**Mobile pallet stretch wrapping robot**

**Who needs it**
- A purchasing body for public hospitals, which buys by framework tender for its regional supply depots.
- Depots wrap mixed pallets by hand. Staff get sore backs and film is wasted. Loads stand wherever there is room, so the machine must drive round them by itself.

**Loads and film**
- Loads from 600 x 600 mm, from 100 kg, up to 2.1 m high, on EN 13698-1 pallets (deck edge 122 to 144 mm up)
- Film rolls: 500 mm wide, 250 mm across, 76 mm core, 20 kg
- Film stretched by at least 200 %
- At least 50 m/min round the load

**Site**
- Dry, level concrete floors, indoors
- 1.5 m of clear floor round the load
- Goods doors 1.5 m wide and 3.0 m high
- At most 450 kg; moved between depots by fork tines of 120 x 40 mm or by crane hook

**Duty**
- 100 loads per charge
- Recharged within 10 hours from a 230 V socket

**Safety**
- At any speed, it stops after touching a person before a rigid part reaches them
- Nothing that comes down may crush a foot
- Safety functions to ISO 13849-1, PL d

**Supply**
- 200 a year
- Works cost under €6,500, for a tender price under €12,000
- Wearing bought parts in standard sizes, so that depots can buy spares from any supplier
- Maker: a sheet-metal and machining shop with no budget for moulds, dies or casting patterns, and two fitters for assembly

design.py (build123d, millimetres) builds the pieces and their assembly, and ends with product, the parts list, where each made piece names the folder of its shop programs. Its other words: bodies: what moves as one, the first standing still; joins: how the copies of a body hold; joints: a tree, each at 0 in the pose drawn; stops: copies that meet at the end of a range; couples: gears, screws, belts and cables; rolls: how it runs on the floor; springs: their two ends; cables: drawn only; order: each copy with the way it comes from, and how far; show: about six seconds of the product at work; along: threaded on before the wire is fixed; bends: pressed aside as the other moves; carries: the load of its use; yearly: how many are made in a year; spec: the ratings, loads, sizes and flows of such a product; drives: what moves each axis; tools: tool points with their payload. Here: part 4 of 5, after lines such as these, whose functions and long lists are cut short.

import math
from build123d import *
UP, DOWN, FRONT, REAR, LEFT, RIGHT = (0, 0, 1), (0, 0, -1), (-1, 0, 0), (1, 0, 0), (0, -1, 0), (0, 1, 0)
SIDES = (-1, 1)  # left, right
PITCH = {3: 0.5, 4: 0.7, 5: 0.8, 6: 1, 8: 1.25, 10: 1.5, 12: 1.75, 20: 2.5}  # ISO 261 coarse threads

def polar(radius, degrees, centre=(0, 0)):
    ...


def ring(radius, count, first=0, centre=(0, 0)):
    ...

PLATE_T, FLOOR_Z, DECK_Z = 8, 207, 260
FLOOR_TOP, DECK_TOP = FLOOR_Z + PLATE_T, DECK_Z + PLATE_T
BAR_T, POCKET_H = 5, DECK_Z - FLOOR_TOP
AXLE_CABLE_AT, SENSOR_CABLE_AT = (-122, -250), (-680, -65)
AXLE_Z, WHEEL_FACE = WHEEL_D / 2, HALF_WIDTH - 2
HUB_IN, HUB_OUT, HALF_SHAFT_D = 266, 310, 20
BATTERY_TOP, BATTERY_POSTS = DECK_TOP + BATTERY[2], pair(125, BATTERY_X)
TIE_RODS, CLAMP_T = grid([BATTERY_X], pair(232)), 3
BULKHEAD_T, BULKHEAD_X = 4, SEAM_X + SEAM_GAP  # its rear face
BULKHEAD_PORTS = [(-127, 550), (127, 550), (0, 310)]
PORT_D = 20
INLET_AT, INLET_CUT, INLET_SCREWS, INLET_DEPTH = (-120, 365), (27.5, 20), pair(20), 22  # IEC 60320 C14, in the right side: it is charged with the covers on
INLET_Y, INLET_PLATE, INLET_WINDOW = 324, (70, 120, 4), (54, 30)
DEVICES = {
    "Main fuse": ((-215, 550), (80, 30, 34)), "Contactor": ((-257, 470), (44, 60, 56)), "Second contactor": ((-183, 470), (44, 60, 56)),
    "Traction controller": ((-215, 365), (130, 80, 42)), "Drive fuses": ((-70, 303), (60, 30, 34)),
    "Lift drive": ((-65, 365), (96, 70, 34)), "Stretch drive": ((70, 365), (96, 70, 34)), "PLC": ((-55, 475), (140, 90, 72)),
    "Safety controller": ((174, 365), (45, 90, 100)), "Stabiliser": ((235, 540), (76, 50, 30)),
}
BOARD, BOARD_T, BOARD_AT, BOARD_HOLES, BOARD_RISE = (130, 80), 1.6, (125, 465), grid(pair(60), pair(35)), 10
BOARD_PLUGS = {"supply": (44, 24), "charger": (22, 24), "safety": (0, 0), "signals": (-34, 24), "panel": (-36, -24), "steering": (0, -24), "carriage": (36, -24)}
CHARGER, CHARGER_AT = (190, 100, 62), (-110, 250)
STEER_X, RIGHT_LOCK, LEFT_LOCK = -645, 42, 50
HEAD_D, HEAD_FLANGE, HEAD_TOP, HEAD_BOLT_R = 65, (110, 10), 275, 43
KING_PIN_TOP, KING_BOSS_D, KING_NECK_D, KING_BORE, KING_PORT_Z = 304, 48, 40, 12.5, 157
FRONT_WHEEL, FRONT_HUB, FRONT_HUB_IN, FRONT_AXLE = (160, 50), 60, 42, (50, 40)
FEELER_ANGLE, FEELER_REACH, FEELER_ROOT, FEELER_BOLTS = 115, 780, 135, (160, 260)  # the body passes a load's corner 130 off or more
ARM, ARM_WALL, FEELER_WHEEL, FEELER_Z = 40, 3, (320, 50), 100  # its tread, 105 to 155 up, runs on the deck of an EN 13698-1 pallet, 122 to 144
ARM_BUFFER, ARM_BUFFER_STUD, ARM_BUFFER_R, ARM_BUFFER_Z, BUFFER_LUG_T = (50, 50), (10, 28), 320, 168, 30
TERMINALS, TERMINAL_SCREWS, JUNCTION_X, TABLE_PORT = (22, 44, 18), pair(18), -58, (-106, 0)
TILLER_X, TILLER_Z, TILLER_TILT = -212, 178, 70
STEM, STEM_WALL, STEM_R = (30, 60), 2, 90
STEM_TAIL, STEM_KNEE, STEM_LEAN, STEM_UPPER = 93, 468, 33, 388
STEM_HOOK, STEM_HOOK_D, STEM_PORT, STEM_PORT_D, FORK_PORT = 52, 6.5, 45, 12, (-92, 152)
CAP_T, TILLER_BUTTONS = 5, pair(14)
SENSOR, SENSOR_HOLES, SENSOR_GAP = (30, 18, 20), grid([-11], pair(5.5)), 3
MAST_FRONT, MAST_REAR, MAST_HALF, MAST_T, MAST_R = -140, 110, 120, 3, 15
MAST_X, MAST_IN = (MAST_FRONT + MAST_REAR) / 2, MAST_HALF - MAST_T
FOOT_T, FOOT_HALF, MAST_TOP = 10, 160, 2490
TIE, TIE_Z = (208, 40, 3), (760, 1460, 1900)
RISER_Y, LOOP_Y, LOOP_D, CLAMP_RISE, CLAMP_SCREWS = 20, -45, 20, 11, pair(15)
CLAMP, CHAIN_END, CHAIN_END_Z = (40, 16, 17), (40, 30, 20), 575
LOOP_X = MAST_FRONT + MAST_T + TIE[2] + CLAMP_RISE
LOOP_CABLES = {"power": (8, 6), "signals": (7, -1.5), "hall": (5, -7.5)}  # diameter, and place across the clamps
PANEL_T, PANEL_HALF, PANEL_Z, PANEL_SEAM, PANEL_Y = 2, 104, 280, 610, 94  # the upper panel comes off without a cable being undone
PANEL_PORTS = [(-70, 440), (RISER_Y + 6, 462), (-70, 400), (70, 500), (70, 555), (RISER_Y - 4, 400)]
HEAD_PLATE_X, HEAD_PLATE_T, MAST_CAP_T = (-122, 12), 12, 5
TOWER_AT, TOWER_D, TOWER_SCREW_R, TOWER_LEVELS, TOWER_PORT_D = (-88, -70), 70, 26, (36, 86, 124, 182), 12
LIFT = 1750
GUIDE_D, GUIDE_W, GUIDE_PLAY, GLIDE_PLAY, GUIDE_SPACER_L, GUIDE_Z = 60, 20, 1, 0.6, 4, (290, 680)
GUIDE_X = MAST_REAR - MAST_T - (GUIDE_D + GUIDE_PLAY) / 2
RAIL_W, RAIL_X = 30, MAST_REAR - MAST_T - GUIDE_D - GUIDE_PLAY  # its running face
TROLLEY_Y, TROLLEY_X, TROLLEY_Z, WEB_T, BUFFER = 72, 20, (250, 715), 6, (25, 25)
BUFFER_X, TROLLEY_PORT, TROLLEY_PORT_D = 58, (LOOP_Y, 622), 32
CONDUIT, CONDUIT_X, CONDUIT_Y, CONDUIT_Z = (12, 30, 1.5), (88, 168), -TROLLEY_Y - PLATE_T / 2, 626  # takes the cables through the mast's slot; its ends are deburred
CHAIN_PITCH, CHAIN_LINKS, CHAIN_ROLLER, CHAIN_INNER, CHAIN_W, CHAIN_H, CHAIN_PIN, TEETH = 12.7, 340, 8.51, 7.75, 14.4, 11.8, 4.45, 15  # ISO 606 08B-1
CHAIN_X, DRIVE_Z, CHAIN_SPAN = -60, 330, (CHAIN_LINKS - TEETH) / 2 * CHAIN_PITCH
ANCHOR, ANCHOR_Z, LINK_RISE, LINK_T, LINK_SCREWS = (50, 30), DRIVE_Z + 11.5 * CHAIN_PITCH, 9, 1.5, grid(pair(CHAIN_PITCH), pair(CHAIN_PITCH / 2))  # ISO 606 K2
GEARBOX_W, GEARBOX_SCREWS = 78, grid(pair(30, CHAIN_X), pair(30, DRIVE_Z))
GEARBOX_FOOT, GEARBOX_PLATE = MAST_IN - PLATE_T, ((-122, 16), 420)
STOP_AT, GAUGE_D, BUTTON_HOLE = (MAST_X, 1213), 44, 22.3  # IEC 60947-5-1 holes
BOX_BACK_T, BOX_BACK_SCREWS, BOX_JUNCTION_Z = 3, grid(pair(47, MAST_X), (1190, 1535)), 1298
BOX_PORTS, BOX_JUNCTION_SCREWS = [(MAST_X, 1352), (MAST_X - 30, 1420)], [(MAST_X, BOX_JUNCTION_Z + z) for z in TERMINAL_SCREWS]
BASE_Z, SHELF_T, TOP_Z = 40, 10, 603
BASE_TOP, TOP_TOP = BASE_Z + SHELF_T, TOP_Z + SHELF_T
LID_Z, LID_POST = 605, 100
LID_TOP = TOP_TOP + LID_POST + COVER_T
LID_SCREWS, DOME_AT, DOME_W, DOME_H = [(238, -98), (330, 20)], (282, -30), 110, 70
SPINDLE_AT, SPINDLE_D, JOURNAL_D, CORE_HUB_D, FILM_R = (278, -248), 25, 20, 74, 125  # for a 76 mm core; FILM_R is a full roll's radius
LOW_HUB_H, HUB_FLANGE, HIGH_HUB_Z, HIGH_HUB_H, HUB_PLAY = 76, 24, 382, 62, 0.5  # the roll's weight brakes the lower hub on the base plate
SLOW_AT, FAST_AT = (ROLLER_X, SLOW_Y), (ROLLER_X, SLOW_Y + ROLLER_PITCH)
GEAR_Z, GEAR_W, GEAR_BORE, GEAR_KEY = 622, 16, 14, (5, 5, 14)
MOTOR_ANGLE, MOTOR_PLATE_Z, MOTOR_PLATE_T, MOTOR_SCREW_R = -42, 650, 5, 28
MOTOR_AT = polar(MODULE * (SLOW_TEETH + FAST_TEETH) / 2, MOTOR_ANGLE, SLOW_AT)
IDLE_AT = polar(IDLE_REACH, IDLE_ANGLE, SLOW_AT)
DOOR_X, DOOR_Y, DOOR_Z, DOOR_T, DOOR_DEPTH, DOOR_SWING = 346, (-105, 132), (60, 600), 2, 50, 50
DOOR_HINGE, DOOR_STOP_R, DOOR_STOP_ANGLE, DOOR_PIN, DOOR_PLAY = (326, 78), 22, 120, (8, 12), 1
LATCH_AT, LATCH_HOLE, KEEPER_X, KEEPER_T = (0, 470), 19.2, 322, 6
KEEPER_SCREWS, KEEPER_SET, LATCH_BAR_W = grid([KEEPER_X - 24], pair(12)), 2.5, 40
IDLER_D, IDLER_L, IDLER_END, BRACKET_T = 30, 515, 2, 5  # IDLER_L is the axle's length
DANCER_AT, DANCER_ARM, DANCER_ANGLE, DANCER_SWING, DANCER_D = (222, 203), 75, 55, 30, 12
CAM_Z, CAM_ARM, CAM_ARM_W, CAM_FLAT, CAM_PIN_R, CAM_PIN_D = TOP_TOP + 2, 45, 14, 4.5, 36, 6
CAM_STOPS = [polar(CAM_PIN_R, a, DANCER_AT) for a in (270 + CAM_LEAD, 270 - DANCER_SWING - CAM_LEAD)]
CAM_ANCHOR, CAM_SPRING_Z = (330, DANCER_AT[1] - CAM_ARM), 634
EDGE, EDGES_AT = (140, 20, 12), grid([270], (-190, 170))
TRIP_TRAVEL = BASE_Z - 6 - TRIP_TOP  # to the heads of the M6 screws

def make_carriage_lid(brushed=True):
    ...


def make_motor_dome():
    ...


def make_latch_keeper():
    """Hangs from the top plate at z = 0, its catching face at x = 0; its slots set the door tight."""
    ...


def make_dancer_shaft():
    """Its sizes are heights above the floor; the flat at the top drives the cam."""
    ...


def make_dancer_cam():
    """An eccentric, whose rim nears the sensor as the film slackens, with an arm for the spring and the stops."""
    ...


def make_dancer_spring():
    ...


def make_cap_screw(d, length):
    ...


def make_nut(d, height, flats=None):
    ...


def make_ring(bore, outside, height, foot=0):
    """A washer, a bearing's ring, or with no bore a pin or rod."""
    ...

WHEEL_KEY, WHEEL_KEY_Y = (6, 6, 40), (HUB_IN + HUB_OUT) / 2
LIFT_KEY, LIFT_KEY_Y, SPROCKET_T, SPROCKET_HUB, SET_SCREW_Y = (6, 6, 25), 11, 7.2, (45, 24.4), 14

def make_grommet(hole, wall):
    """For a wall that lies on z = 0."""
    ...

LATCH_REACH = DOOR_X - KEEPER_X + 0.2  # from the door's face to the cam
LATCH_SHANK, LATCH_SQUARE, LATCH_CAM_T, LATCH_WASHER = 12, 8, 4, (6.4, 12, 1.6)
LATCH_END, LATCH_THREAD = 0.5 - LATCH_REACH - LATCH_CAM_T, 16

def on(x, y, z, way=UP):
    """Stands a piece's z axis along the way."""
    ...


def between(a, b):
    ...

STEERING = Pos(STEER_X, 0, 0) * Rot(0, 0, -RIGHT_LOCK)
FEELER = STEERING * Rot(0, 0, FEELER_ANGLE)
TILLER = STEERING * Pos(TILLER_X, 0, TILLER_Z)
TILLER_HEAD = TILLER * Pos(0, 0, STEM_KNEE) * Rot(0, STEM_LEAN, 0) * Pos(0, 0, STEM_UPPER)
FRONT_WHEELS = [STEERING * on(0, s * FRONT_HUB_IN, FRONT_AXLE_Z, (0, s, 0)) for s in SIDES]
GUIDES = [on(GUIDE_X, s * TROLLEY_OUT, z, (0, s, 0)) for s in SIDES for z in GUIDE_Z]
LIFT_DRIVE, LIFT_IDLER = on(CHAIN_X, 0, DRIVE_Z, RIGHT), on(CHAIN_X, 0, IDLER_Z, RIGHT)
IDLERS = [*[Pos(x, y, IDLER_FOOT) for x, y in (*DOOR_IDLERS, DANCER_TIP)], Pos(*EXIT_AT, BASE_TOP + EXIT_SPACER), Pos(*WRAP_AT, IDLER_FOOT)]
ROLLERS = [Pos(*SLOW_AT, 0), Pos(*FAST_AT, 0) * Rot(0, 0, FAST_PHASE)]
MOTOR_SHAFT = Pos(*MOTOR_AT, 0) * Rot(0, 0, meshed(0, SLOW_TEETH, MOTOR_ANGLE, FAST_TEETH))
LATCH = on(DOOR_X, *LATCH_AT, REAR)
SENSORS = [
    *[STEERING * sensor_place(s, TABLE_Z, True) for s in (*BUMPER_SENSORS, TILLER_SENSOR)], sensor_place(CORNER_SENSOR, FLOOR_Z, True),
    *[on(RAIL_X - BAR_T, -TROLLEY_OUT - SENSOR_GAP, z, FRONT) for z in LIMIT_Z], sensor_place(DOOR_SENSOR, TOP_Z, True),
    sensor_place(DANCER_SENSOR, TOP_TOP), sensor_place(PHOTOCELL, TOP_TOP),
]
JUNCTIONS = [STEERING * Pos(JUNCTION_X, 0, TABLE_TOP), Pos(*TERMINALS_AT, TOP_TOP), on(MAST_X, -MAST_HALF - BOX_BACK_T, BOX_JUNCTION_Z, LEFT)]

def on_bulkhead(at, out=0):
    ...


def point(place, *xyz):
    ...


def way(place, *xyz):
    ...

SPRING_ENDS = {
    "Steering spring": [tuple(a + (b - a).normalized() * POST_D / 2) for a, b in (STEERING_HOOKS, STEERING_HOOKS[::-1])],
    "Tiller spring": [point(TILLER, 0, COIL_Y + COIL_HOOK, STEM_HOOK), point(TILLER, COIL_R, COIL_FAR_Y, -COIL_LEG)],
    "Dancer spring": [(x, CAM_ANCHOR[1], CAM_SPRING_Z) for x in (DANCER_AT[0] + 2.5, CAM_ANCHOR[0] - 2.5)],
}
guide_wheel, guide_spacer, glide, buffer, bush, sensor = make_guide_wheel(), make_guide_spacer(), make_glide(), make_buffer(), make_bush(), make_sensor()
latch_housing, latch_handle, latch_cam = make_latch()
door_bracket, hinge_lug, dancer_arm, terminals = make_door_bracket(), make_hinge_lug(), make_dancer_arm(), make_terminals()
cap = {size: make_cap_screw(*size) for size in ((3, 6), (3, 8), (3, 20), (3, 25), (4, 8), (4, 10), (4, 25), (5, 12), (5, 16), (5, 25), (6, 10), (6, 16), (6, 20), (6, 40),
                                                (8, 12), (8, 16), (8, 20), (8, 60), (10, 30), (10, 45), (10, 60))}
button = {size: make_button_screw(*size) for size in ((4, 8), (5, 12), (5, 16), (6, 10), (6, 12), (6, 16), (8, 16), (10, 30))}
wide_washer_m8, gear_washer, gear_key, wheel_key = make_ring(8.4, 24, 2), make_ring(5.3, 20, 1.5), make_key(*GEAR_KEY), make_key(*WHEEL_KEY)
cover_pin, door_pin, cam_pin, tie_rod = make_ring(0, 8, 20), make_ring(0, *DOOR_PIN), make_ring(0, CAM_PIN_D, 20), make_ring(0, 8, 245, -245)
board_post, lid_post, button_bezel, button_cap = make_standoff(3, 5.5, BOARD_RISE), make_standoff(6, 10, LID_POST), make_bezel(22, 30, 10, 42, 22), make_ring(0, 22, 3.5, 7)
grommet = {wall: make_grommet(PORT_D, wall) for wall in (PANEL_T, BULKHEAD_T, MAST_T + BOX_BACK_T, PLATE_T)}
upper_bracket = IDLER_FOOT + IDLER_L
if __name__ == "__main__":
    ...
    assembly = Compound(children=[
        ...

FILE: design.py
        LATCH * latch_housing,  # Latch housing-1
        LATCH * Pos(0, 0, -DOOR_T - PLATE_T - 4) * make_nut(19, 4, 23),  # Latch nut-1
        LATCH * latch_handle,  # Latch handle-1
        LATCH * latch_cam,  # Latch cam-1
        LATCH * on(0, 0, -LATCH_REACH - LATCH_CAM_T, DOWN) * make_ring(*LATCH_WASHER),  # Latch washer-1
        LATCH * on(0, 0, -LATCH_REACH - LATCH_CAM_T - LATCH_WASHER[2], DOWN) * button[6, 16],  # Latch screw-1
        Pos(KEEPER_X, 0, TOP_Z) * make_latch_keeper(),  # Latch keeper-1
        *[on(x, y, TOP_Z - KEEPER_T, DOWN) * cap[6, 16] for x, y in KEEPER_SCREWS],  # Keeper screw

        Pos(*DANCER_AT, 0) * make_dancer_shaft(),  # Dancer shaft-1
        *[Pos(*DANCER_AT, z) * Rot(0, 0, DANCER_ANGLE) * dancer_arm for z in (DOOR_Z[0], upper_bracket)],  # Dancer arm
        *[on(*DANCER_AT, z, to) * bush for z, to in ((BASE_TOP, UP), (TOP_Z, DOWN))],  # Dancer bush
        Pos(*DANCER_AT, CAM_Z) * make_dancer_cam(),  # Dancer cam-1
        Pos(*DANCER_AT, CAM_Z + PLATE_T) * gear_washer,  # Cam washer-1
        Pos(*DANCER_AT, CAM_Z + PLATE_T + 1.5) * button[5, 12],  # Cam screw-1
        *[Pos(x, y, TOP_Z) * cam_pin for x, y in CAM_STOPS],  # Cam stop
        Pos(DANCER_AT[0], CAM_ANCHOR[1], CAM_SPRING_Z + 8) * cap[5, 25],  # Spring screw-1
        Pos(*CAM_ANCHOR, CAM_SPRING_Z + 8) * make_cap_screw(5, 40),  # Anchor post-1
        *[Pos(x, CAM_ANCHOR[1], z) * make_nut(5, 2.7) for x, z in ((DANCER_AT[0], CAM_Z + PLATE_T), (CAM_ANCHOR[0], TOP_TOP))],  # Spring nut
        between(*SPRING_ENDS["Dancer spring"]) * make_dancer_spring(),  # Dancer spring-1

        *[Pos(x, y, TOP_TOP) * lid_post for x, y in LID_SCREWS],  # Lid post
        Pos(0, 0, LID_TOP) * make_carriage_lid(),  # Carriage lid-1
        Pos(*DOME_AT, LID_TOP + DOME_H) * make_motor_dome(),  # Motor dome-1
        *[Pos(x, y, LID_TOP) * button[6, 10] for x, y in LID_SCREWS],  # Lid screw

        *[place * sensor for place in SENSORS[:2]],  # Bumper switch
        *[place * sensor for place in SENSORS[2:6]],  # Proximity switch
        SENSORS[6] * sensor,  # Door switch-1
        SENSORS[7] * sensor,  # Dancer sensor-1
        SENSORS[8] * sensor,  # Photocell-1
        *[place * Pos(x, y, SENSOR[2]) * cap[3, 25] for place in SENSORS for x, y in SENSOR_HOLES],  # Sensor screw
        *[place * terminals for place in JUNCTIONS],  # Terminals
        *[place * Pos(0, y, 3) * cap[3, 6] for place in JUNCTIONS for y in TERMINAL_SCREWS],  # Terminal screw
        *[Pos(x, y, z) * grommet[PLATE_T] for z in (FLOOR_Z, DECK_Z) for x, y in (AXLE_CABLE_AT, SENSOR_CABLE_AT)],  # Chassis grommet
        *[on_bulkhead(at, -BULKHEAD_T) * grommet[BULKHEAD_T] for at in BULKHEAD_PORTS],  # Bulkhead grommet
        *[on(MAST_FRONT, y, z, FRONT) * grommet[PANEL_T] for y, z in PANEL_PORTS],  # Panel grommet
        *[on(x, -MAST_IN, z, LEFT) * grommet[MAST_T + BOX_BACK_T] for x, z in BOX_PORTS],  # Box grommet
        on(TROLLEY_X, *TROLLEY_PORT, REAR) * make_grommet(TROLLEY_PORT_D, WEB_T),  # Trolley grommet-1
        TILLER * on(0, STEM[1] / 2 - STEM_WALL, STEM_PORT, RIGHT) * make_grommet(STEM_PORT_D, STEM_WALL),  # Stem grommet-1
        Pos(*TOWER_AT, MAST_TOP) * make_grommet(TOWER_PORT_D, MAST_CAP_T),  # Tower grommet-1
    ])


GREY, BLUE, BLACK = "#505352 paint", "#24468f paint", "#242628 paint"
S235, S355, DC01, C45, FREE_CUTTING, ACETAL = "mild steel S235", "structural steel S355", "steel DC01", "steel C45", "free-cutting steel 11SMnPb30", "acetal (POM)"


def made(material, finish, *names, **more):
    return {name: {"folder": name.lower().replace(" ", "_"), "material": material, "finish": finish, **more} for name in names}


def standard(specs):
    return {name: {"bought": spec} for spec, names in specs.items() for name in names.split(", ")}


def unit(sold_as, material, finish, grams, *threads):
    return {"bought": sold_as, "material": material, "finish": finish, "grams": grams, **({"threads": list(threads)} if threads else {})}


def thread(male, d, start, end, pitch=None):
    return {"male": male, "d": d, "pitch": pitch or PITCH[d], "from": start if isinstance(start, tuple) else (0, 0, start), "to": end if isinstance(end, tuple) else (0, 0, end)}


AXLE = "transaxle gearbox 26:1 with differential, for 500 kg, 24 V 350 W 2000 rpm motor, 6 N m spring brake with hand release, and encoder"
REAR_WHEEL = "drive wheel 250 x 65, rubber on a steel disc with zinc-plated steel hub and spokes, bore 20 with keyway, 300 kg"
SMALL_WHEEL = "steered wheel, 160 mm PU tread on cast iron, sealed bearings on a sleeve for M20, 650 kg"
BIG_WHEEL = "feeler wheel, 320 mm PU tread on polypropylene, sealed bearings on a sleeve for M20"
LIFT_MOTOR = "worm gearbox 100:1 with 24 V 200 W 2800 rpm motor, holding brake and encoder, shaft 20"
STRETCH_MOTOR = "planetary gearbox 10:1 with 24 V 350 W 4200 rpm brushless motor and Hall sensors, shaft 14"
IDLER_SPROCKET = "idler sprocket 08B-1, 15 teeth, with ball bearing, bore 12"
CHAIN = f"roller chain 08B-1, simplex, {CHAIN_LINKS} pitches, closed by a K2 attachment link"
SIGNAL_TOWER = "signal tower 70 mm, 24 V 3 W, red LED and 85 dB sounder"
TOUCH_SCREEN = "touch screen 7 inch, 24 V 8 W"
GAUGE = "battery gauge 24 V, bezel 52 mm, for a 44 mm hole"
PUSH_BUTTON, DOUBLE_BUTTON = "push button 22 mm, flush, 1 NO, lit 24 V", "double push button 22 mm, 1 NO 1 NC, 24 V"
SELECTOR = "selector switch 22 mm, two positions, 1 NO, 24 V"
EMERGENCY_STOP = "latching mushroom emergency stop, red, twist release, two break contacts, 24 V"
QUARTER_TURN = "quarter-turn latch 19 mm with T handle and detent"
BARREL = thread(True, 22, -14, 0, 1.5)

pieces = {
    **made(S235, GREY, "Floor plate", "Deck plate", "Side skirt", "Rear skirt", "Pocket wall", "Nose wall", "Nose band", "Battery stop", "Mast foot", "Left mast side", "Right mast side",
           "Mast rail", "Mast tie", "Head plate", "Mast cap", "Strip block", "Cover strip", "Gearbox plate", "Cover lug", "Inlet plate", "Buffer lug"),
    **made(S355, GREY, "Spring anchor"),
    **made(DC01, GREY, "Left housing side", "Right housing side", "Left housing back", "Right housing back", "Housing cheek", "Mast panel", "Port panel", "Bulkhead"),
    **made(DC01, BLUE, "Hood skirt", "Hood top", "Hood cheek", "Control box", "Box back", "Carriage lid", "Motor dome", "Door"),
    **made(S235, BLUE, "Base plate", "Top plate", "Carriage back", "Hinge lug", "Door bracket", "Latch bar", "Nip guard"),
    **made(S235, BLACK, "Steering plate", "Fork cheek", "Wheel guard", "Feeler arm", "Tiller stem", "Pivot boss", "Tiller cap", "Tiller grip", "Trolley web", "Trolley cheek", "Hitch plate",
           "Cable conduit", "Corner flag"),
    **made(DC01, BLACK, "Trip plate"),
    **made(S355, BLACK, "King pin", "Front axle", "Stop post", "Steering post"),
    **made("spring steel", BLACK, "Bumper band"),
    **made(S235, "zinc steel", "Axle block", "Battery clamp", "Chain anchor", "Idler hanger", "Motor plate", "Latch keeper", "Dancer arm", "Dancer cam", "Roller core"),
    **made(S355, "zinc steel", "Steering head", "King spacer", "Lower journal", "Upper journal", "Dancer shaft"),
    **made("case-hardening steel 16MnCr5", "blackened steel", "Slow gear", "Pinion", "Idle gear"),
    **made(FREE_CUTTING, "zinc steel", "Idler spacer", "Steering stop", "Arm sleeve", "Spindle sleeve", "Guide spacer", "Gear spacer", "Motor post", "Exit spacer", "Idler axle"),
    **made(FREE_CUTTING, "chrome", "Film spindle", "Stay"),
    **made("aluminium 6063-T6", "aluminium", "Idler tube"),
    **made("aluminium 6063-T6", "#1c1e22 anodised", "Pressure tube", folder="idler_tube"),
    **made(ACETAL, "#b4b4b0 plastic", "Guide wheel", "Glide", "Lower hub"),
    **made(ACETAL, "black plastic", "Upper hub", "Spring arbor"),
    **made("rubber NBR", "black rubber", "Roller sleeve"),
    **made("spring steel", "steel", "Steering spring", "Tiller spring", "Dancer spring"),
    **made("FR4", "green", "Interface board"),
    **standard({
        "ISO4762 M3x6": "Board screw, Terminal screw", "ISO4762 M3x8": "Inlet screw", "ISO4762 M3x20": "Clamp screw", "ISO4762 M3x25": "Sensor screw",
        "ISO4762 M4x8": "Device screw, Charger screw", "ISO4762 M4x10": "Link screw", "ISO4762 M4x25": "Chain end screw", "ISO4762 M5x12": "Motor screw", "ISO4762 M5x16": "Earth stud", "ISO4762 M5x25": "Spring screw",
        "ISO4762 M5x40": "Anchor post", "ISO4762 M6x10": "Housing screw", "ISO4762 M6x16": "Keeper screw", "ISO4762 M6x20": "Stay screw, Top screw, Gearbox screw",
        "ISO4762 M6x40": "Exit screw", "ISO4762 M8x12": "Hitch screw, Bulkhead screw", "ISO4762 M8x16": "Anchor screw",
        "ISO4762 M8x20": "Wheel screw, Head bolt", "ISO10642 M8x25": "Stop screw", "ISO4762 M8x60": "Axle bolt", "ISO4762 M10x30": "Foot bolt, Gear stud", "ISO7380 M10x30": "Spindle bolt",
        "ISO4762 M10x45": "Guide screw", "ISO4762 M10x60": "Arm bolt", "ISO7380 M4x8": "Box screw", "ISO7380 M5x12": "Strip screw, Gear screw, Cam screw",
        "ISO7380 M5x16": "Tower screw", "ISO7380 M6x10": "Lid screw, Panel screw, Back screw", "ISO7380 M6x12": "Band screw", "ISO7380 M6x16": "Idler screw, Latch screw", "ISO7380 M8x16": "Spindle screw, Post screw",
        "ISO10642 M8x45": "Tension screw", "ISO4017 M12x60": "Idler bolt", "ISO4017 M20x150": "Feeler spindle", "ISO4017 M20x90": "Wheel bolt", "ISO4026 M6x10": "Sprocket set screw",
        "ROD M8x245": "Tie rod", "ISO7040 M6": "Band nut", "ISO7040 M8": "Clamp nut", "ISO7040 M10": "Arm nut, Guide nut", "ISO7040 M12": "Idler nut", "ISO10511 M20x1.5": "King nut",
        "ISO4032 M5": "Earth nut", "ISO4032 M8": "Tension nut, Rod nut", "ISO4035 M5": "Spring nut", "ISO4035 M20": "Feeler nut", "ISO7089 M6": "Latch washer", "ISO7089 M20": "King washer",
        "CLINCH M4": "Box nut", "CLINCH M6": "Housing nut, Panel nut, Back nut", "ISO2338 8x20": "Cover pin", "ISO2338 8x12": "Door pin", "ISO2338 6x20": "Cam stop",
        "ISO2338 6x16": "Top dowel", "STUD M5x35": "Trip stud", "ISO7040 M5": "Trip nut",
        "BEARING 6205": "Head bearing inner, Head bearing outer", "BEARING 6804": "Roller bearing inner, Roller bearing outer",
        "BEARING 6000": "Guide bearing inner, Guide bearing outer, Idler bearing inner, Idler bearing outer, Gear bearing inner, Gear bearing outer",
    }),
    **{name: unit("large washer ISO 7093 M8", "steel", "zinc steel", 6) for name in ("Wheel washer", "Spindle washer")},
    **{name: unit("fender washer 5.3 x 20 x 1.5", "steel", "zinc steel", 3) for name in ("Gear washer", "Cam washer")},
    **{name: unit("flanged plain bush 12 x 14 x 9, flange 20, plastic", "filled pa6", "dark grey plastic", 1) for name in ("Tiller bush", "Dancer bush")},
    **{f"{name} grommet": unit(f"open grommet for a {hole} mm hole in a {wall} mm wall", "rubber", "black rubber", 2) for name, hole, wall in (
        ("Chassis", PORT_D, PLATE_T), ("Bulkhead", PORT_D, BULKHEAD_T), ("Panel", PORT_D, PANEL_T), ("Box", PORT_D, MAST_T + BOX_BACK_T),
        ("Trolley", TROLLEY_PORT_D, WEB_T), ("Stem", STEM_PORT_D, STEM_WALL), ("Tower", TOWER_PORT_D, MAST_CAP_T))},
    "Cable clamp": unit("split clamp for three cables of 5 to 8 mm", "PP", "black plastic", 8),
    "Energy chain end": unit("end bracket with strain relief, for an energy chain 20 wide", "pa6", "black plastic", 20),
    "Terminal cover": unit("rubber boot for a battery terminal", "rubber", "black rubber", 5),
    "Wheel key": unit("parallel key DIN 6885 A 6 x 6 x 40", C45, "steel", 11),
    "Lift key": unit("parallel key DIN 6885 A 6 x 6 x 25", C45, "steel", 7),
    "Gear key": unit("parallel key DIN 6885 A 5 x 5 x 14", C45, "steel", 3),
    "Foot nut": unit("hexagon weld nut DIN 929 M10", S235, GREY, 10, thread(False, 10, 0, 8)),
    "Top nut": unit("hexagon weld nut DIN 929 M6", S235, BLUE, 3, thread(False, 6, 0, 5)),
    "Pivot pin": unit("headed pin 12 x 150, grooved for a DIN 471 circlip", C45, "zinc steel", 141),
    "Stop pin": unit("headed pin 12 x 85, grooved for a DIN 471 circlip", C45, "zinc steel", 83),
    "Pin clip": unit("shaft circlip DIN 471 12 x 1", "spring steel", "blackened steel", 0.5) | {"flexible": True},
    "Board post": unit("hexagon standoff M3 x 10, male and female", "brass", "brass", 2, thread(True, 3, -3, 0), thread(False, 3, BOARD_RISE, BOARD_RISE - 7)),
    "Lid post": unit("hexagon standoff M6 x 100, male and female", "steel", "zinc steel", 66, thread(True, 6, -7.8, 0), thread(False, 6, LID_POST, LID_POST - 14)),
    "Buffer": unit("rubber buffer 25 x 25 with M6 stud", "rubber", "black rubber", 22, thread(True, 6, -6, 0)),
    "Steering buffer": unit("polyurethane buffer 50 x 50, 85 Shore A, with M10 x 28 stud", "polyurethane rubber", "black rubber", 160, thread(True, ARM_BUFFER_STUD[0], -ARM_BUFFER_STUD[1], 0)),
    "Lifting eye": unit("eye bolt M12, grade 8, 500 kg", "forged steel", "blackened steel", 130, thread(True, 12, -20, 0)),
    "Axle case": unit(AXLE, "aluminium", "#3a4a40 paint", 11000),
    "Traction motor": unit(AXLE, "steel", "black paint", 8000),
    "Half shaft": unit(AXLE, "steel", "steel", 540, thread(False, 8, HUB_OUT - 0.5, HUB_OUT - 24)),
    "Wheel centre": unit(REAR_WHEEL, "steel", "zinc steel", 620),
    "Wheel disc": unit(REAR_WHEEL, "steel", "#2c2e30 paint", 1100),
    "Wheel tyre": unit(REAR_WHEEL, "rubber", "black rubber", 1800),
    "Front tread": unit(SMALL_WHEEL, "polyurethane", "black rubber", 320),
    "Front centre": unit(SMALL_WHEEL, "cast iron", "grey paint", 2000),
    "Front bearings": unit(SMALL_WHEEL, "bearing steel", "steel", 160),
    "Feeler tread": unit(BIG_WHEEL, "polyurethane", "black rubber", 680),
    "Feeler centre": unit(BIG_WHEEL, "PP", "grey plastic", 720),
    "Feeler bearings": unit(BIG_WHEEL, "bearing steel", "steel", 160),
    "Lift gearmotor": unit(LIFT_MOTOR, "aluminium", "#5a7ea8 paint", 5600,
                           *[thread(False, 6, (x - CHAIN_X, GEARBOX_FOOT, z - DRIVE_Z), (x - CHAIN_X, GEARBOX_FOOT - 14, z - DRIVE_Z)) for x, z in GEARBOX_SCREWS]),
    "Lift shaft": unit(LIFT_MOTOR, "steel", "steel", 280),
    "Drive sprocket": unit("sprocket 08B-1, 15 teeth, bore 20, keyway 6", C45, "steel", 341, thread(False, 6, (-22.5, 0, SET_SCREW_Y), (-10, 0, SET_SCREW_Y))),
    "Idler sprocket": unit(IDLER_SPROCKET, C45, "steel", 170),
    "Idler race": unit(IDLER_SPROCKET, "bearing steel", "steel", 38),
    "Lift chain": unit(CHAIN, "steel", "grey steel", 3020),
    "Attachment link": unit(CHAIN, "steel", "grey steel", 20),
    "Stretch gearmotor": unit(STRETCH_MOTOR, "aluminium", "black paint", 2300, *[thread(False, 5, (x, y, 0), (x, y, 12)) for x, y in ring(MOTOR_SCREW_R, 4)]),
    "Stretch shaft": unit(STRETCH_MOTOR, "steel", "steel", 100, thread(False, 5, 0.3, 13)),
    "Battery": unit("sealed lead-acid battery 12 V 110 Ah, M8 terminals", "PP", "dark grey plastic", 32000),
    "Charger": unit("battery charger 100-240 V to 24 V 15 A, with mains fuse and drive interlock contact", "aluminium", "aluminium", 1500),
    "Mains inlet": unit("IEC appliance inlet C14, 10 A, screwed", "pa6", "black plastic", 12),
    "Main fuse": unit("fuse block 32 V: 80 A for the drives, 20 A for the charger, 7.5 A for the controls, 1 A for the gauge", "pa6", "black plastic", 90),
    "Drive fuses": unit("fuse block 32 V with negative bar: 20 A for the lift, 30 A for the stretch drive", "pa6", "black plastic", 70),
    "Safety controller": unit("configurable safety controller 24 V 5 W, category 3 PL d: 12 safe inputs, 4 test pulses, 2 safe outputs of 2 A", "pa6", "yellow plastic", 280),
    "Contactor": unit("contactor 24 V coil, 100 A, with mirror contact", "pa6", "grey plastic", 380),
    "Traction controller": unit("DC motor controller 24 V 70 A, with brake output", "aluminium", "black paint", 450),
    "Lift drive": unit("DC motor drive 24 V 30 A, with brake output", "aluminium", "aluminium", 260),
    "Stretch drive": unit("brushless motor drive 24 V 30 A, with Hall inputs", "aluminium", "aluminium", 260),
    "PLC": unit("PLC 24 V 6 W, 16 inputs, 12 outputs, analogue in and out", "ABS", "light grey plastic", 420),
    "Stabiliser": unit("DC-DC converter 18-36 V to 24 V 4 A, with remote switch and low-battery cut-off", "aluminium", "aluminium", 190),
    "Terminals": unit("terminal block, 10 ways, 25 A", "pa6", "grey plastic", 30),
    "Proximity switch": unit("inductive proximity switch 24 V PNP, 5 mm", "PBT", "orange plastic", 30),
    "Bumper switch": unit("inductive safety switch 24 V, 2 mm, two OSSD outputs, wired in series, PL d", "PBT", "yellow plastic", 30),
    "Door switch": unit("inductive safety switch 24 V, 5 mm, two OSSD outputs, PL d", "PBT", "yellow plastic", 30),
    "Dancer sensor": unit("analogue inductive sensor 24 V, 0-10 V over 1-8 mm", "PBT", "orange plastic", 30),
    "Photocell": unit("diffuse photocell 24 V PNP, 1.5 m", "PBT", "black plastic", 30),
    "Safety edge": unit("self-adhesive safety edge 20 x 12 x 140, chain of break contacts, 24 V 0.5 A, PL d", "rubber", "black rubber", 32),
    "Tower foot": unit(SIGNAL_TOWER, "PC", "black plastic", 50),
    "Tower base": unit(SIGNAL_TOWER, "PC", "#303234 plastic", 90),
    "Tower lamp": unit(SIGNAL_TOWER, "PC", "#a02830 plastic", 70),
    "Tower sounder": unit(SIGNAL_TOWER, "PC", "#303234 plastic", 110),
    "Screen case": unit(TOUCH_SCREEN, "ABS", "#48494b plastic", 480),
    "Screen glass": unit(TOUCH_SCREEN, "glass", "#8c8a88 plastic", 60),
    "Screen clip": unit(TOUCH_SCREEN, "pa6", "black plastic", 12),
    "Gauge case": unit(GAUGE, "ABS", "black plastic", 50, thread(True, GAUGE_D, -14, 0, 1.5)),
    "Gauge dial": unit(GAUGE, "PC", "#b8b6b0 plastic", 5),
    "Gauge ring": unit(GAUGE, "ABS", "black plastic", 4, thread(False, GAUGE_D, 0, 5, 1.5)),
    "Button bezel": unit(PUSH_BUTTON, "brass", "chrome", 45, BARREL),
    "Button cap": unit(PUSH_BUTTON, "PC", "#2850a0 plastic", 2),
    "Selector bezel": unit(SELECTOR, "brass", "chrome", 45, BARREL),
    "Selector knob": unit(SELECTOR, "pa6", "black plastic", 2),
    "Service socket": unit("USB panel socket 22 mm with cap, 5 V", "pa6", "dark grey plastic", 12, BARREL),
    "Double bezel": unit(DOUBLE_BUTTON, "zinc", "chrome", 60, BARREL),
    "Start button": unit(DOUBLE_BUTTON, "PC", "green plastic", 2),
    "Halt button": unit(DOUBLE_BUTTON, "PC", "red plastic", 2),
    "Emergency stop body": unit(EMERGENCY_STOP, "pa6", "black plastic", 42, BARREL),
    "Emergency stop head": unit(EMERGENCY_STOP, "pa6", "red plastic", 14),
    "Stop legend": unit("emergency stop legend plate, 22 mm hole", "PC", "yellow plastic", 3),
    "Button nut": unit("panel nut M22 x 1.5", "brass", "steel", 6, thread(False, 22, 0, 4, 1.5)),
    "Drive button": unit("push button 16 mm, stainless, 1 NO, 24 V 2 A", "stainless steel 304", "stainless steel", 16, thread(True, 16, -25, 0, 1)),
    "Latch housing": unit(QUARTER_TURN, "zinc", "chrome", 45, thread(True, 19, -18, 0, 1)),
    "Latch nut": unit(QUARTER_TURN, "steel", "zinc steel", 5, thread(False, 19, 0, 4, 1)),
    "Latch handle": unit(QUARTER_TURN, "zinc", "chrome", 85, thread(False, 6, LATCH_END, LATCH_END + LATCH_THREAD)),
    "Latch cam": unit(QUARTER_TURN, "steel", "zinc steel", 22),
}
pieces["King pin"]["threads"] = [thread(True, 20, HEAD_TOP + 2, KING_PIN_TOP, 1.5)]
pieces["Deck plate"]["threads"] = [thread(False, 8, (x, y, 0), (x, y, PLATE_T)) for x, y in TIE_RODS]


def c(text):
    """Copies by name: "Pin 1-3, Post, Nut 2" is Pin-1 to Pin-3, Post-1 and Nut-2."""
    names = []
    for item in text.split(", "):
        name, _, numbers = item.rpartition(" ")
        if not numbers[0].isdigit():
            name, numbers = item, "1"
        names += [item] if item[0] == "@" else [f"{name}-{k}" for k in range(int(numbers.split("-")[0]), int(numbers.split("-")[-1]) + 1)]
    return names


def join(kind, one, others):
    return [[c(one)[0], other, kind] for other in c(others)]


def put(text, source=None, travel=40, **more):
    return {"put": c(text), **({"from": list(source), "travel": travel} if source else {}), **more}


def group(name, *steps):
    return {"group": name, "steps": list(steps)}


def hinge(name, on_body, at, axis, **more):
    return {"name": name, "type": "hinge", "on": on_body, "moves": name, "at": list(at), "axis": list(axis), **more}


AHEAD, ACROSS, BACK_ACROSS = way(STEERING, -1, 0, 0), way(STEERING, 0, 1, 0), way(STEERING, 0, -1, 0)
OUTWARD, STEM_UP = (LEFT, RIGHT), way(TILLER_HEAD, 0, 0, 1)
IDLER_BODIES = ("first pressure roller", "second pressure roller", "dancer roller", "exit roller", "wrap roller")
TUBES = {1: "Pressure tube 1", 2: "Pressure tube 2", 3: "Idler tube 1", 4: "Idler tube 2", 5: "Idler tube 3"}

bodies = {
    "frame": c("Floor plate"),
    **{name: c(f"Half shaft {k}, Wheel key {k}, Wheel centre {k}, Wheel disc {k}, Wheel tyre {k}, Wheel washer {k}, Wheel screw {k}") for k, name in ((1, "left wheel"), (2, "right wheel"))},
    "steering": c("Steering plate, King pin, King spacer, King washer, King nut, Head bearing inner 1-2, Fork cheek 1-2, Wheel guard, Front axle, Front bearings 1-2, Wheel bolt 1-2, "
                  "Stop post, Corner flag, Steering post, Bumper band, Band screw 1-4, Band nut 1-4, Feeler arm, Arm sleeve 1-2, Spindle sleeve, Arm bolt 1-2, Arm nut 1-2, Feeler spindle, "
                  "Feeler bearings, Feeler nut 1-3, Pivot pin, Stop pin, Pin clip 1-2, Spring arbor, Bumper switch 1-2, Proximity switch 1, Sensor screw 1-6, "
                  "Terminals, Terminal screw 1-2, Tiller spring"),
    **{name: c(f"Front tread {k}, Front centre {k}") for k, name in ((1, "left front wheel"), (2, "right front wheel"))},
    "feeler wheel": c("Feeler tread, Feeler centre"),
    "tiller": c("Tiller stem, Stem grommet, Pivot boss, Tiller bush 1-2, Tiller cap, Drive button 1-2, Tiller grip 1-2"),
    "lift sprocket": c("Lift shaft, Lift key, Drive sprocket, Sprocket set screw"),
    "lift idler": c("Idler sprocket"),
    "carriage": c("Trolley web, Trolley cheek 1-2, Hitch plate, Guide spacer 1-8, Guide bearing inner 1-8, Guide screw 1-4, Guide nut 1-4, Glide 1-4, Buffer 1-2, Trolley grommet, Chain anchor, Anchor screw 1-2, "
                  "Attachment link, Link screw 1-4, Base plate, Carriage back, Hinge lug 1-2, Hitch screw 1-4, Safety edge 1-2, Top plate, Top screw 1-3, Top nut 1-3, Stay, Stay screw 1-2, "
                  "Film spindle, Spindle bolt, Spindle washer, Spindle screw, Roller bearing outer 1-4, Gear spacer, Gear bearing inner, Gear stud, Motor post 1-3, Motor plate, "
                  "Post screw 1-3, Stretch gearmotor, Motor screw 1-4, Idler axle 4, Idler bearing inner 7-8, Exit spacer 1-2, Exit screw 1-2, Door pin 1-4, Latch keeper, Keeper screw 1-2, "
                  "Dancer bush 1-2, Cam stop 1-2, Anchor post, Spring nut 2, Dancer spring, Lid post 1-2, Carriage lid, Motor dome, Lid screw 1-2, Door switch, Dancer sensor, "
                  "Photocell, Sensor screw 13-18, Terminals 2, Terminal screw 3-4, Cable conduit, Energy chain end 2, Chain end screw 3-4, Nip guard, Top dowel 1-2"),
    "trip plate": c("Trip plate, Trip stud 1-4, Trip nut 1-4"),
    **{f"guide wheel {k}": c(f"Guide wheel {k}, Guide bearing outer {2 * k - 1}-{2 * k}") for k in range(1, 5)},
    "stretch motor": c("Stretch shaft, Pinion 2, Gear key 3, Gear washer 3, Gear screw 3"),
    **{name: c(f"Roller core {k}, Roller sleeve {k}, Lower journal {k}, Upper journal {k}, Roller bearing inner {k}, Roller bearing inner {k + 2}, {gear}, Gear key {k}, Gear washer {k}, "
               f"Gear screw {k}") for k, name, gear in ((1, "slow roller", "Slow gear"), (2, "fast roller", "Pinion"))},
    "idle gear": c("Idle gear, Gear bearing outer"),
    "door": c("Door, Latch bar, Door bracket 1-2, Nip guard 2, Idler axle 1-2, Idler axle 5, Idler bearing inner 1-4, Idler bearing inner 9-10, Idler screw 1-4, Idler screw 7-8, "
              "Latch housing, Latch nut"),
    "latch": c("Latch handle, Latch cam, Latch washer, Latch screw"),
    "dancer": c("Dancer shaft, Dancer arm 1-2, Idler axle 3, Idler bearing inner 5-6, Idler screw 5-6, Dancer cam, Cam washer, Cam screw, Spring screw, Spring nut"),
    **{name: c(f"{TUBES[k]}, Idler bearing outer {2 * k - 1}-{2 * k}") for k, name in enumerate(IDLER_BODIES, 1)},
    "lower hub": c("Lower hub"),
    "upper hub": c("Upper hub"),
}

joints = [
    *[hinge(name, "frame", (0, s * WHEEL_KEY_Y, AXLE_Z), LEFT) for s, name in zip(SIDES, ("left wheel", "right wheel"))],
    hinge("steering", "frame", (STEER_X, 0, FLOOR_Z), UP, range=[0, RIGHT_LOCK + LEFT_LOCK]),
    *[hinge(name, "steering", point(place, 0, 0, FRONT_HUB / 2), BACK_ACROSS) for place, name in zip(FRONT_WHEELS, ("left front wheel", "right front wheel"))],
    hinge("feeler wheel", "steering", point(FEELER, FEELER_REACH, 0, FEELER_Z), UP),
    hinge("tiller", "steering", TILLER.position, BACK_ACROSS, range=[0, TILLER_TILT]),
    {"name": "lift", "type": "slide", "on": "frame", "moves": "carriage", "at": [GUIDE_X, 0, ANCHOR_Z], "axis": UP, "range": [0, LIFT]},
    {"name": "trip plate", "type": "slide", "on": "carriage", "moves": "trip plate", "at": [*EDGES_AT[0], BASE_Z], "axis": UP, "range": [0, TRIP_TRAVEL], "holds_by": "load"},
    hinge("lift sprocket", "frame", LIFT_DRIVE.position, LEFT),
    hinge("lift idler", "frame", LIFT_IDLER.position, LEFT),
    *[hinge(f"guide wheel {k}", "carriage", point(place, 0, 0, GUIDE_SPACER_L), RIGHT) for k, place in enumerate(GUIDES, 1)],
    *[hinge(name, "carriage", (*at, GEAR_Z), UP) for name, at in (("stretch motor", MOTOR_AT), ("slow roller", SLOW_AT), ("idle gear", IDLE_AT), ("fast roller", FAST_AT))],
    hinge("door", "carriage", (DOOR_HINGE[0], 0, DOOR_HINGE[1]), RIGHT, range=[0, DOOR_SWING], after={"latch": 90}, holds_by=c("Latch cam, Latch keeper")),
    # A detent inside the bought latch holds its handle at both ends
    hinge("latch", "door", LATCH.position, REAR, range=[0, 90], holds_by=c("Latch handle, Latch housing")),
    hinge("dancer", "carriage", (*DANCER_AT, TOP_Z), DOWN, range=[0, DANCER_SWING]),
    *[hinge(name, carrier, point(place, 0, 0, IDLER_L / 2), UP) for name, carrier, place in zip(IDLER_BODIES, ("door", "door", "dancer", "carriage", "door"), IDLERS)],
    hinge("lower hub", "carriage", (*SPINDLE_AT, BASE_TOP), UP),
    hinge("upper hub", "carriage", (*SPINDLE_AT, HIGH_HUB_Z), UP),
]

# Every screw that turns or shakes and has no lock nut is set with threadlocker, which is not listed as a join
joins = [
    # MIG seams of the chassis, mast, trolley, steering and carriage
    *join("weld", "Floor plate", "Side skirt 1-2, Rear skirt, Pocket wall 1-3, Nose wall, Nose band, Foot nut 1-6, Spring anchor, Buffer lug"),
    *join("weld", "Deck plate", "Side skirt 1-2, Rear skirt, Nose band, Battery stop 1-8, Inlet plate"),
    *join("weld", "Left mast side", "Mast foot, Mast rail 1, Mast tie 1-3, Head plate"), *join("weld", "Right mast side", "Mast foot, Mast rail 2, Mast tie 1-3, Head plate"),
    *join("weld", "Gearbox plate", "Right mast side, Mast foot"), *join("weld", "Strip block 1", "Mast foot"), *join("weld", "Strip block 2", "Mast cap"),
    *join("weld", "Trolley web", "Trolley cheek 1-2"), *join("weld", "Hitch plate", "Trolley cheek 1-2"), *join("weld", "Trolley cheek 1", "Cable conduit"),
    *join("weld", "Steering plate", "King pin, Fork cheek 1-2, Wheel guard, Stop post, Corner flag, Steering post"), *join("weld", "King pin", "Front axle"),
    *join("weld", "Base plate", "Carriage back, Hinge lug 1-2"), *join("weld", "Carriage back", "Top nut 1-3, Nip guard 1"),
    # TIG seams of thin sheet and tube
    *join("weld", "Tiller stem", "Pivot boss, Tiller cap, Tiller grip 1-2"),
    *join("weld", "Hood top", "Hood skirt, Hood cheek 1-2"), *join("weld", "Hood skirt", "Cover lug 1-2"),
    *join("weld", "Left housing back", "Left housing side, Housing cheek 1"), *join("weld", "Right housing back", "Right housing side, Housing cheek 2"),
    *join("weld", "Left housing side", "Cover lug 3"), *join("weld", "Right housing side", "Cover lug 4"),
    *join("weld", "Door", "Door bracket 1-2, Latch bar"), *join("weld", "Nip guard 2", "Door bracket 1-2"), *join("weld", "Dancer shaft", "Dancer arm 1-2"), *join("weld", "Carriage lid", "Motor dome"),
    *[j for k in (1, 2) for j in join("press", f"Roller core {k}", f"Lower journal {k}, Upper journal {k}") + join("glue", f"Roller core {k}", f"Roller sleeve {k}")],
    *join("glue", "Base plate", "Safety edge 1-2"), *join("press", "Trip plate", "Trip stud 1-4"),
    *join("press", "Battery 1", "Terminal cover 1-2"), *join("press", "Battery 2", "Terminal cover 3-4"),
    *join("rests", "Deck plate", "Battery 1-2"),  # they stand between their stops, and the clamp holds them down
    *join("rests", "Deck plate", "Cover lug 1-2"),  # the hood lifts off its two pins; its skirt also stands on the nose band
    *join("press", "Deck plate", "Cover pin 1-4"), *join("press", "Left housing side", "Housing nut 1-2"), *join("press", "Right housing side", "Housing nut 3-4"),
    *join("press", "Left mast side", "Panel nut 1-7, Back nut 1-4"), *join("press", "Right mast side", "Panel nut 8-14"), *join("press", "Box back", "Box nut 1-4"),
    *join("press", "Steering head", "Head bearing outer 1-2"), *join("press", "Pivot boss", "Tiller bush 1-2"),
    *[j for k in range(1, 5) for j in join("press", f"Guide wheel {k}", f"Guide bearing outer {2 * k - 1}-{2 * k}") + join("press", f"Trolley cheek {(k + 1) // 2}", f"Glide {k}")],
    *[j for k in TUBES for race, seat in (("inner", f"Idler axle {k}"), ("outer", TUBES[k])) for j in join("press", seat, f"Idler bearing {race} {2 * k - 1}-{2 * k}")],
    *join("press", "Base plate", "Roller bearing outer 1-2, Dancer bush 1"), *join("press", "Top plate", "Roller bearing outer 3-4, Dancer bush 2, Cam stop 1-2, Top dowel 1-2, Motor post 1-3"),
    *join("press", "Lower journal 1", "Roller bearing inner 1"), *join("press", "Lower journal 2", "Roller bearing inner 2"),
    *join("press", "Idle gear", "Gear bearing outer"), *join("press", "Hinge lug 1", "Door pin 1-2"), *join("press", "Hinge lug 2", "Door pin 3-4"),
]

order = [
    put("Floor plate"), put("Foot nut 1-6, Spring anchor, Buffer lug", DOWN), put("Side skirt 1", LEFT), put("Side skirt 2", RIGHT), put("Rear skirt", REAR), put("Pocket wall 1-3, Nose wall", UP, 60), put("Nose band", UP, 60),
    put("Deck plate", UP), put("Battery stop 1-8, Inlet plate", UP), put("Cover pin 1-4", UP), put("Chassis grommet 1-2", DOWN, 15), put("Chassis grommet 3-4", UP, 15),

    group("steering head", put("Steering head"), put("Head bearing inner 1, Head bearing outer 1", DOWN), put("King spacer", UP, 70),
          put("Head bearing inner 2, Head bearing outer 2", UP)),
    put("@steering head", DOWN, 100), put("Head bolt 1-4", DOWN), put("Steering stop, Proximity switch 2", DOWN), put("Stop screw, Sensor screw 7-8", DOWN),
    put("Steering buffer", (*polar(1, FEELER_ANGLE - RIGHT_LOCK + 90), 0)),
    group("feeler", put("Feeler tread, Feeler centre, Feeler bearings"), put("Feeler spindle", DOWN, 160), put("Feeler nut 1", UP, 100), put("Feeler nut 2", UP, 80),
          put("Feeler arm", UP, 70), put("Spindle sleeve", UP, 70), put("Feeler nut 3", UP)),
    group("steering", put("King pin"), put("Front axle", DOWN), put("Steering plate", UP, 170), put("Fork cheek 1-2", UP, 60), put("Wheel guard", DOWN, 100),
          put("Stop post, Corner flag, Steering post", UP),
          put("Front tread 1-2, Front centre 1-2, Front bearings 1-2", DOWN, 170), put("Wheel bolt 1", BACK_ACROSS, 100), put("Wheel bolt 2", ACROSS, 100),
          put("Terminals", UP), put("Terminal screw 1-2", UP),
          put("Bumper switch 1", ACROSS, 10), put("Bumper switch 2", BACK_ACROSS, 10), put("Proximity switch 1", DOWN), put("Sensor screw 1-6", DOWN),
          put("Bumper band", DOWN, 110), put("Band screw 1-2", BACK_ACROSS), put("Band screw 3-4", ACROSS),
          put("Band nut 1-2", ACROSS, 15), put("Band nut 3-4", BACK_ACROSS, 15),
          put("@feeler", UP, 160), put("Arm sleeve 1-2", UP), put("Arm bolt 1-2", UP, 70), put("Arm nut 1-2", DOWN), put("Stop pin", BACK_ACROSS, 100), put("Pin clip 2", ACROSS, 10)),
    put("@steering", DOWN, 300), put("King washer", UP), put("King nut", UP), put("Steering spring", LEFT, 30),

    put("Axle block 1-2", DOWN, 230), put("Axle case, Traction motor, Half shaft 1-2", DOWN, 230), put("Axle bolt 1-4", DOWN, 70), put("Wheel key 1-2", REAR, 12),
    *[put(f"{name} {k}" + f", Wheel disc {k}, Wheel tyre {k}" * (name == "Wheel centre"), to, 90) for k, to in enumerate(OUTWARD, 1) for name in ("Wheel centre", "Wheel washer", "Wheel screw")],

    put("Bulkhead", UP), put("Bulkhead screw 1-4", UP),
    put("Main fuse, Drive fuses, Contactor 1-2, Traction controller, Lift drive, Stretch drive, PLC, Safety controller, Stabiliser, Board post 1-4", REAR, 200),
    put("Device screw 1-20", REAR), put("Interface board", REAR), put("Board screw 1-4", REAR), put("Mains inlet", RIGHT), put("Inlet screw 1-2", RIGHT),
    put("Earth stud", FRONT), put("Earth nut 1", REAR), put("Earth nut 2", REAR), put("Bulkhead grommet 1-3", REAR, 10), put("Charger", UP), put("Charger screw 1-2", UP),

    *[group(f"guide wheel {k}", put(f"Guide wheel {k}"), put(f"Guide bearing inner {2 * k - 1}, Guide bearing outer {2 * k - 1}", OUTWARD[k < 3]), put(f"Guide spacer {2 * k}", OUTWARD[k > 2]),
            put(f"Guide bearing inner {2 * k}, Guide bearing outer {2 * k}", OUTWARD[k > 2])) for k in range(1, 5)],
    group("trolley", put("Trolley web"), put("Trolley cheek 1", LEFT), put("Trolley cheek 2", RIGHT), put("Hitch plate", REAR), put("Buffer 1", DOWN), put("Buffer 2", UP),
          put("Cable conduit", REAR, 90), put("Trolley grommet", FRONT, 10),
          *[step for k in range(1, 5) for step in (put(f"Glide {k}, Guide spacer {2 * k - 1}", OUTWARD[k > 2]), put(f"@guide wheel {k}", OUTWARD[k > 2]),
                                                   put(f"Guide screw {k}", OUTWARD[k > 2], 50), put(f"Guide nut {k}", path=[[0, 25 if k < 3 else -25, 0], [30, 0, 0], [0, 0, -80 if k % 2 else 80]]))]),
    group("idler", put("Idler hanger"), put("Idler spacer", LEFT), put("Idler sprocket, Idler race", LEFT), put("Idler bolt", LEFT, 70), put("Idler nut", RIGHT)),
    group("mast cap", put("Mast cap"), put("Strip block 2", DOWN), put("Tower grommet", UP, 10)),
    group("left mast side", put("Left mast side"), put("Panel nut 1-7", REAR, 10), put("Back nut 1-4, Mast rail 1", RIGHT)),
    group("right mast side", put("Right mast side"), put("Panel nut 8-14", REAR, 10), put("Mast rail 2, Gearbox plate", LEFT)),
    group("mast", put("Mast foot"), put("Strip block 1", UP), put("@left mast side", LEFT, 100), put("@right mast side", RIGHT, 100), put("Mast tie 1-3", REAR, 30), put("Head plate", UP),
          put("Cable clamp 1-2, Energy chain end 1", REAR, 20), put("Clamp screw 1-4, Chain end screw 1-2", REAR),
          put("@trolley", UP, 2300), put("Proximity switch 3-4", path=[[-100, 0, 0], [0, 60, 0], [-110, 0, 0]]), put("Sensor screw 9-12", FRONT, 200),
          put("Lift gearmotor, Lift shaft", path=[[0, -67, 0], [-200, 0, 0]]), put("Gearbox screw 1-4", RIGHT), put("Lift key", REAR, 10), put("Drive sprocket", LEFT),
          put("Sprocket set screw", FRONT), put("Tension screw 1-2", UP, 50), put("Tension nut 1-2", DOWN), put("@idler", path=[[0, 0, -20], [-150, 0, 0]]),
          put("Chain anchor", FRONT, 180), put("Anchor screw 1-2", REAR, 180), put("Lift chain, Attachment link", in_place="threaded"), put("Link screw 1-4", FRONT, 140),
          put("Energy chain end 2", FRONT, 170), put("Chain end screw 3-4", FRONT, 170),
          put("Cover strip", UP, 2300), put("@mast cap", UP), put("Strip screw 1-4", REAR), put("Lifting eye", UP), put("Tower foot", UP), put("Tower screw 1-3", UP),
          put("Tower base, Tower lamp, Tower sounder", UP), put("Mast panel, Port panel", FRONT), put("Panel screw 1-14, Panel grommet 1-6", FRONT)),
    put("@mast", UP, 420), put("Foot bolt 1-6", UP),

    *[step for k, side in ((1, "Left"), (2, "Right")) for step in (
        group(f"{side} housing", put(f"{side} housing side"), put(f"{side} housing back", REAR), put(f"Housing cheek {k}", OUTWARD[2 - k]), put(f"Cover lug {k + 2}", DOWN),
              put(f"Housing nut {2 * k - 1}-{2 * k}", REAR)), put(f"@{side} housing", UP, 450))],
    put("Housing screw 1-4", FRONT), put("Battery 1-2", UP, 340), put("Terminal cover 1-4", UP), put("Tie rod 1-2", UP), put("Rod nut 1-2", UP, 250), put("Battery clamp", UP), put("Clamp nut 1-2", UP),
    group("hood", put("Hood top"), put("Hood cheek 1-2", DOWN), put("Hood skirt", DOWN), put("Cover lug 1-2", DOWN)), put("@hood", UP, 400),
    group("tiller", put("Tiller stem"), put("Pivot boss", ACROSS, 70), put("Tiller cap", STEM_UP), put("Tiller grip 1", BACK_ACROSS), put("Tiller grip 2", ACROSS),
          put("Tiller bush 1", BACK_ACROSS), put("Tiller bush 2, Stem grommet", ACROSS), put("Drive button 1-2", STEM_UP)),
    put("@tiller", UP, 560), put("Tiller spring", BACK_ACROSS), put("Spring arbor", BACK_ACROSS, 70), put("Pivot pin", BACK_ACROSS, 160), put("Pin clip 1", ACROSS, 10),

    group("box back", put("Box back"), put("Box nut 1-2", UP, 10), put("Box nut 3-4", DOWN, 10)),
    put("@box back", LEFT), put("Back screw 1-4, Terminals 3, Box grommet 1-2", LEFT), put("Terminal screw 5-6", LEFT),
    group("control box", put("Control box"), put("Screen case, Screen glass", LEFT), put("Screen clip 1", path=[[0, 0, 5], [0, 70, 0]]), put("Screen clip 2", path=[[0, 0, -5], [0, 70, 0]]),
          put("Gauge case, Gauge dial", LEFT, 50), put("Button bezel, Button cap", LEFT, 50), put("Selector bezel, Selector knob", LEFT, 50),
          put("Double bezel, Start button, Halt button", LEFT, 50), put("Stop legend", LEFT), put("Service socket", FRONT), put("Button nut 5", REAR, 25),
          put("Emergency stop body, Emergency stop head", LEFT, 60), put("Gauge ring, Button nut 1-4", RIGHT, 70)),
    put("@control box", LEFT, 80), put("Box screw 1-2", DOWN), put("Box screw 3-4", UP),

    *[group(f"idler {k}", put(TUBES[k]), put(f"Idler bearing inner {2 * k - 1}, Idler bearing outer {2 * k - 1}", DOWN), put(f"Idler axle {k}", UP, 530),
            put(f"Idler bearing inner {2 * k}, Idler bearing outer {2 * k}", UP)) for k in TUBES],
    *[group(f"roller {k}", put(f"Roller core {k}"), put(f"Lower journal {k}", DOWN), put(f"Upper journal {k}", UP), put(f"Roller sleeve {k}", UP, 590)) for k in (1, 2)],
    group("dancer", put("Dancer shaft"), put("Dancer arm 1", DOWN), put("Dancer arm 2", UP, 60), put("@idler 3", RIGHT), put("Idler screw 5", DOWN), put("Idler screw 6", UP)),
    group("door", put("Door"), put("Door bracket 1-2, Latch bar", FRONT, 60), put("Nip guard 2", RIGHT), put("@idler 1, @idler 2, @idler 5", FRONT),
          put("Idler screw 1, Idler screw 3, Idler screw 7", DOWN), put("Idler screw 2, Idler screw 4, Idler screw 8", UP),
          put("Latch housing, Latch handle", REAR), put("Latch nut", FRONT), put("Latch cam", FRONT, 20), put("Latch washer", FRONT, 20), put("Latch screw", FRONT, 20)),
    group("trip plate", put("Trip plate"), put("Trip stud 1-4", DOWN)),
    group("carriage frame", put("Carriage back"), put("Top nut 1-3", DOWN), put("Nip guard 1", REAR), put("Base plate", DOWN), put("Hinge lug 1-2", UP),
          put("Roller bearing inner 1-2, Roller bearing outer 1-2", UP), put("Dancer bush 1", UP),
          put("@roller 1, @roller 2", UP, 600),  # a 24 mm anvil backs each inner ring through the base plate, which the trip plate covers later
          put("Safety edge 1-2", DOWN), put("Lower hub, Stay, Exit spacer 1", UP), put("Film spindle", UP, 90), put("@idler 4", UP),
          put("Spindle bolt, Stay screw 1, Exit screw 1", DOWN, 50), put("Upper hub", UP, 70), put("Spindle washer", UP), put("Spindle screw", UP),
          put("@trip plate", DOWN), put("Trip nut 1-4", UP, 15)),
    put("@carriage frame", REAR), put("Hitch screw 1-4", REAR), put("@dancer", UP, 600), put("@door", path=[[0, 0, 50], [150, 0, 0]]), put("Door pin 1-2", LEFT), put("Door pin 3-4", RIGHT),
    put("Exit spacer 2", UP),
    group("top plate", put("Top plate"), put("Roller bearing inner 3-4, Roller bearing outer 3-4", DOWN), put("Dancer bush 2, Latch keeper, Door switch", DOWN),
          put("Keeper screw 1-2, Sensor screw 13-14", DOWN), put("Cam stop 1-2, Top dowel 1-2, Motor post 1-3", UP)),
    put("@top plate", UP, 140), put("Top screw 1-3, Stay screw 2, Exit screw 2", UP, 50),
    put("Gear key 1", way(ROLLERS[0], 1, 0, 0), 10), put("Gear key 2", way(ROLLERS[1], 1, 0, 0), 10), put("Slow gear, Pinion 1, Gear spacer, Dancer cam", UP), put("Gear washer 1-2, Cam washer", UP),
    put("Gear screw 1-2, Cam screw", UP), group("idle gear", put("Idle gear"), put("Gear bearing inner, Gear bearing outer", DOWN)), put("@idle gear", UP), put("Gear stud", UP),
    put("Spring nut 1-2", UP), put("Spring screw, Anchor post", UP, 50), put("Dancer spring", UP),
    put("Dancer sensor, Photocell, Terminals 2, Lid post 1-2", UP), put("Sensor screw 15-18, Terminal screw 3-4", UP),
    group("stretch motor", put("Stretch gearmotor, Stretch shaft"), put("Motor plate", DOWN, 50), put("Motor screw 1-4", DOWN), put("Gear key 3", way(MOTOR_SHAFT, 1, 0, 0), 10),
          put("Pinion 2", DOWN), put("Gear washer 3", DOWN), put("Gear screw 3", DOWN)),
    put("@stretch motor", UP, 110), put("Post screw 1-3", UP),
    group("lid", put("Carriage lid"), put("Motor dome", UP)), put("@lid", UP, 190), put("Lid screw 1-2", UP),
]

BEND = 3.7  # of a cable, in diameters


def cable(d, colour, *runs):
    """runs: a body's name, then the corners of the cable's way on that body, and so on. The corners are rounded; a fourth number is a corner's own radius."""
    corners = []
    for item in runs:
        if isinstance(item, str):
            body = item
        else:
            x, y, z, radius = (*item, BEND * d)[:4]
            corners.append((body, Vector(x, y, z), radius))
    ways = [(b[1] - a[1]).normalized() for a, b in zip(corners, corners[1:])]
    through = [[corners[0][0], list(corners[0][1]), list(ways[0])]]
    for (body, corner, radius), before, after in zip(corners[1:], ways, ways[1:]):
        lead = radius * math.tan(math.radians(before.get_angle(after) / 2))
        through += [[body, list(corner - before * lead), list(before)], [body, list(corner + after * lead), list(after)]]
    return {"d": d, "finish": f"{colour} plastic", "through": [*through, [corners[-1][0], list(corners[-1][1]), list(ways[-1])]]}


def terminal(name, along=0):
    """On a unit's row of terminals, or at a plug of the interface board."""
    if name in BOARD_PLUGS:
        return BULKHEAD_X + BOARD_RISE + BOARD_T, BOARD_AT[0] + BOARD_PLUGS[name][0] + along, BOARD_AT[1] + BOARD_PLUGS[name][1]
    (y, z), (width, height, depth) = DEVICES[name]
    return BULKHEAD_X + depth, y + along, z - height / 2 + 10


def lane(start, x, *spots):
    """From a terminal out to the plane at x, and on through spots (y, z) in that plane."""
    return [start, *[(x, y, z) for y, z in (start[1:], *spots)]]


def link(d, colour, start, end, x, *spots):
    return cable(d, colour, "frame", *lane(start, x, *spots, end[1:]), end)


def steered(*corners):
    return [point(STEERING, *corner) for corner in corners]


def loop(y):
    """The energy chain's bend, under its end on the trolley."""
    rear = TROLLEY_X - CLAMP_RISE
    radius = (rear - LOOP_X) / 2 - 1
    return [(x, y, CHAIN_END_Z - CHAIN_END[1] / 2 - 10 - radius, radius) for x in (LOOP_X, rear)]


def to_carriage(name, start, x, port, level, *end):
    """Up the mast through the clamps, down through the energy chain, then through the trolley's web and the conduit, at the level, to its end under the lid."""
    d, across = LOOP_CABLES[name]
    up, down, z, top = RISER_Y + across, LOOP_Y - across, PANEL_PORTS[port][1] - 2, TIE_Z[1] + 55 + across
    return cable(d, "black", "frame", *lane(start, x, (up, z)), (LOOP_X, up, z), (LOOP_X, up, top), (LOOP_X, down, top), "carriage", *loop(down),
                 (TROLLEY_X - CLAMP_RISE, down, CONDUIT_Z), (34 + 2 * d, down, CONDUIT_Z), (CONDUIT_X[0] - 12, CONDUIT_Y, level), *end)


def to_motor(name, start, x, port, level, rise, z):
    """Likewise, and on over the terminals to the stretch motor."""
    bend = Vector(rise + 50, CONDUIT_Y, z)
    middle = Vector(*MOTOR_AT, z)
    return to_carriage(name, start, x, port, level, (rise, CONDUIT_Y, level), bend, middle + (bend - middle).normalized() * 35)


def in_carriage(x, y, *corners):
    """From the terminals under the lid, over the gears."""
    return cable(4, "grey", "carriage", (x, y, TOP_TOP + TERMINALS[2]), (x, y, 670), *corners)


def to_panel(at, d):
    """From the terminals in the control box to the barrel of a control."""
    start = Vector(MAST_X + math.copysign(5, at[0] - MAST_X) * (at[0] != MAST_X), -MAST_HALF - BOX_BACK_T - TERMINALS[2], BOX_JUNCTION_Z + math.copysign(10, at[1] - BOX_JUNCTION_Z))
    corner, middle = start + (0, -16, 0), Vector(at[0], start.Y - 16, at[1])
    return cable(3, "blue", "frame", start, corner, middle + (corner - middle).normalized() * d / 2)


def to_tiller(side):
    y, port = 56 + side, (FORK_PORT[0] + side, FORK_PORT[1])
    return cable(3.5, "black", "steering", *steered((JUNCTION_FRONT, 10 + side, port[1]), (port[0], 10 + side, port[1]), (port[0], y, port[1]), (TILLER_X - 18, y, port[1])),
                 "tiller", point(TILLER, side, y, STEM_PORT), point(TILLER, side, 0, STEM_PORT), point(TILLER, 0, 7 * side, STEM_KNEE), point(TILLER_HEAD, 0, 7 * side, CAP_T - 25))


def under_plate(y, *corners):
    return cable(4, "grey", "steering", *steered((JUNCTION_FRONT, y, 152), (TABLE_PORT[0], y, 152), (TABLE_PORT[0], y, 120), *[(*corner, 120) for corner in corners]))


POST_TOP, JUNCTION_FRONT, CHARGER_TOP, INLET_BACK = BATTERY_TOP + 16, JUNCTION_X - TERMINALS[0] / 2, DECK_TOP + CHARGER[2], INLET_Y - INLET_DEPTH
(LEFT_PORT, RIGHT_PORT, (_, LOW_PORT_Z)), SENSOR_TOP, LIMIT_FACE = BULKHEAD_PORTS, TOP_TOP + SENSOR[2], RAIL_X - BAR_T - SENSOR[2]
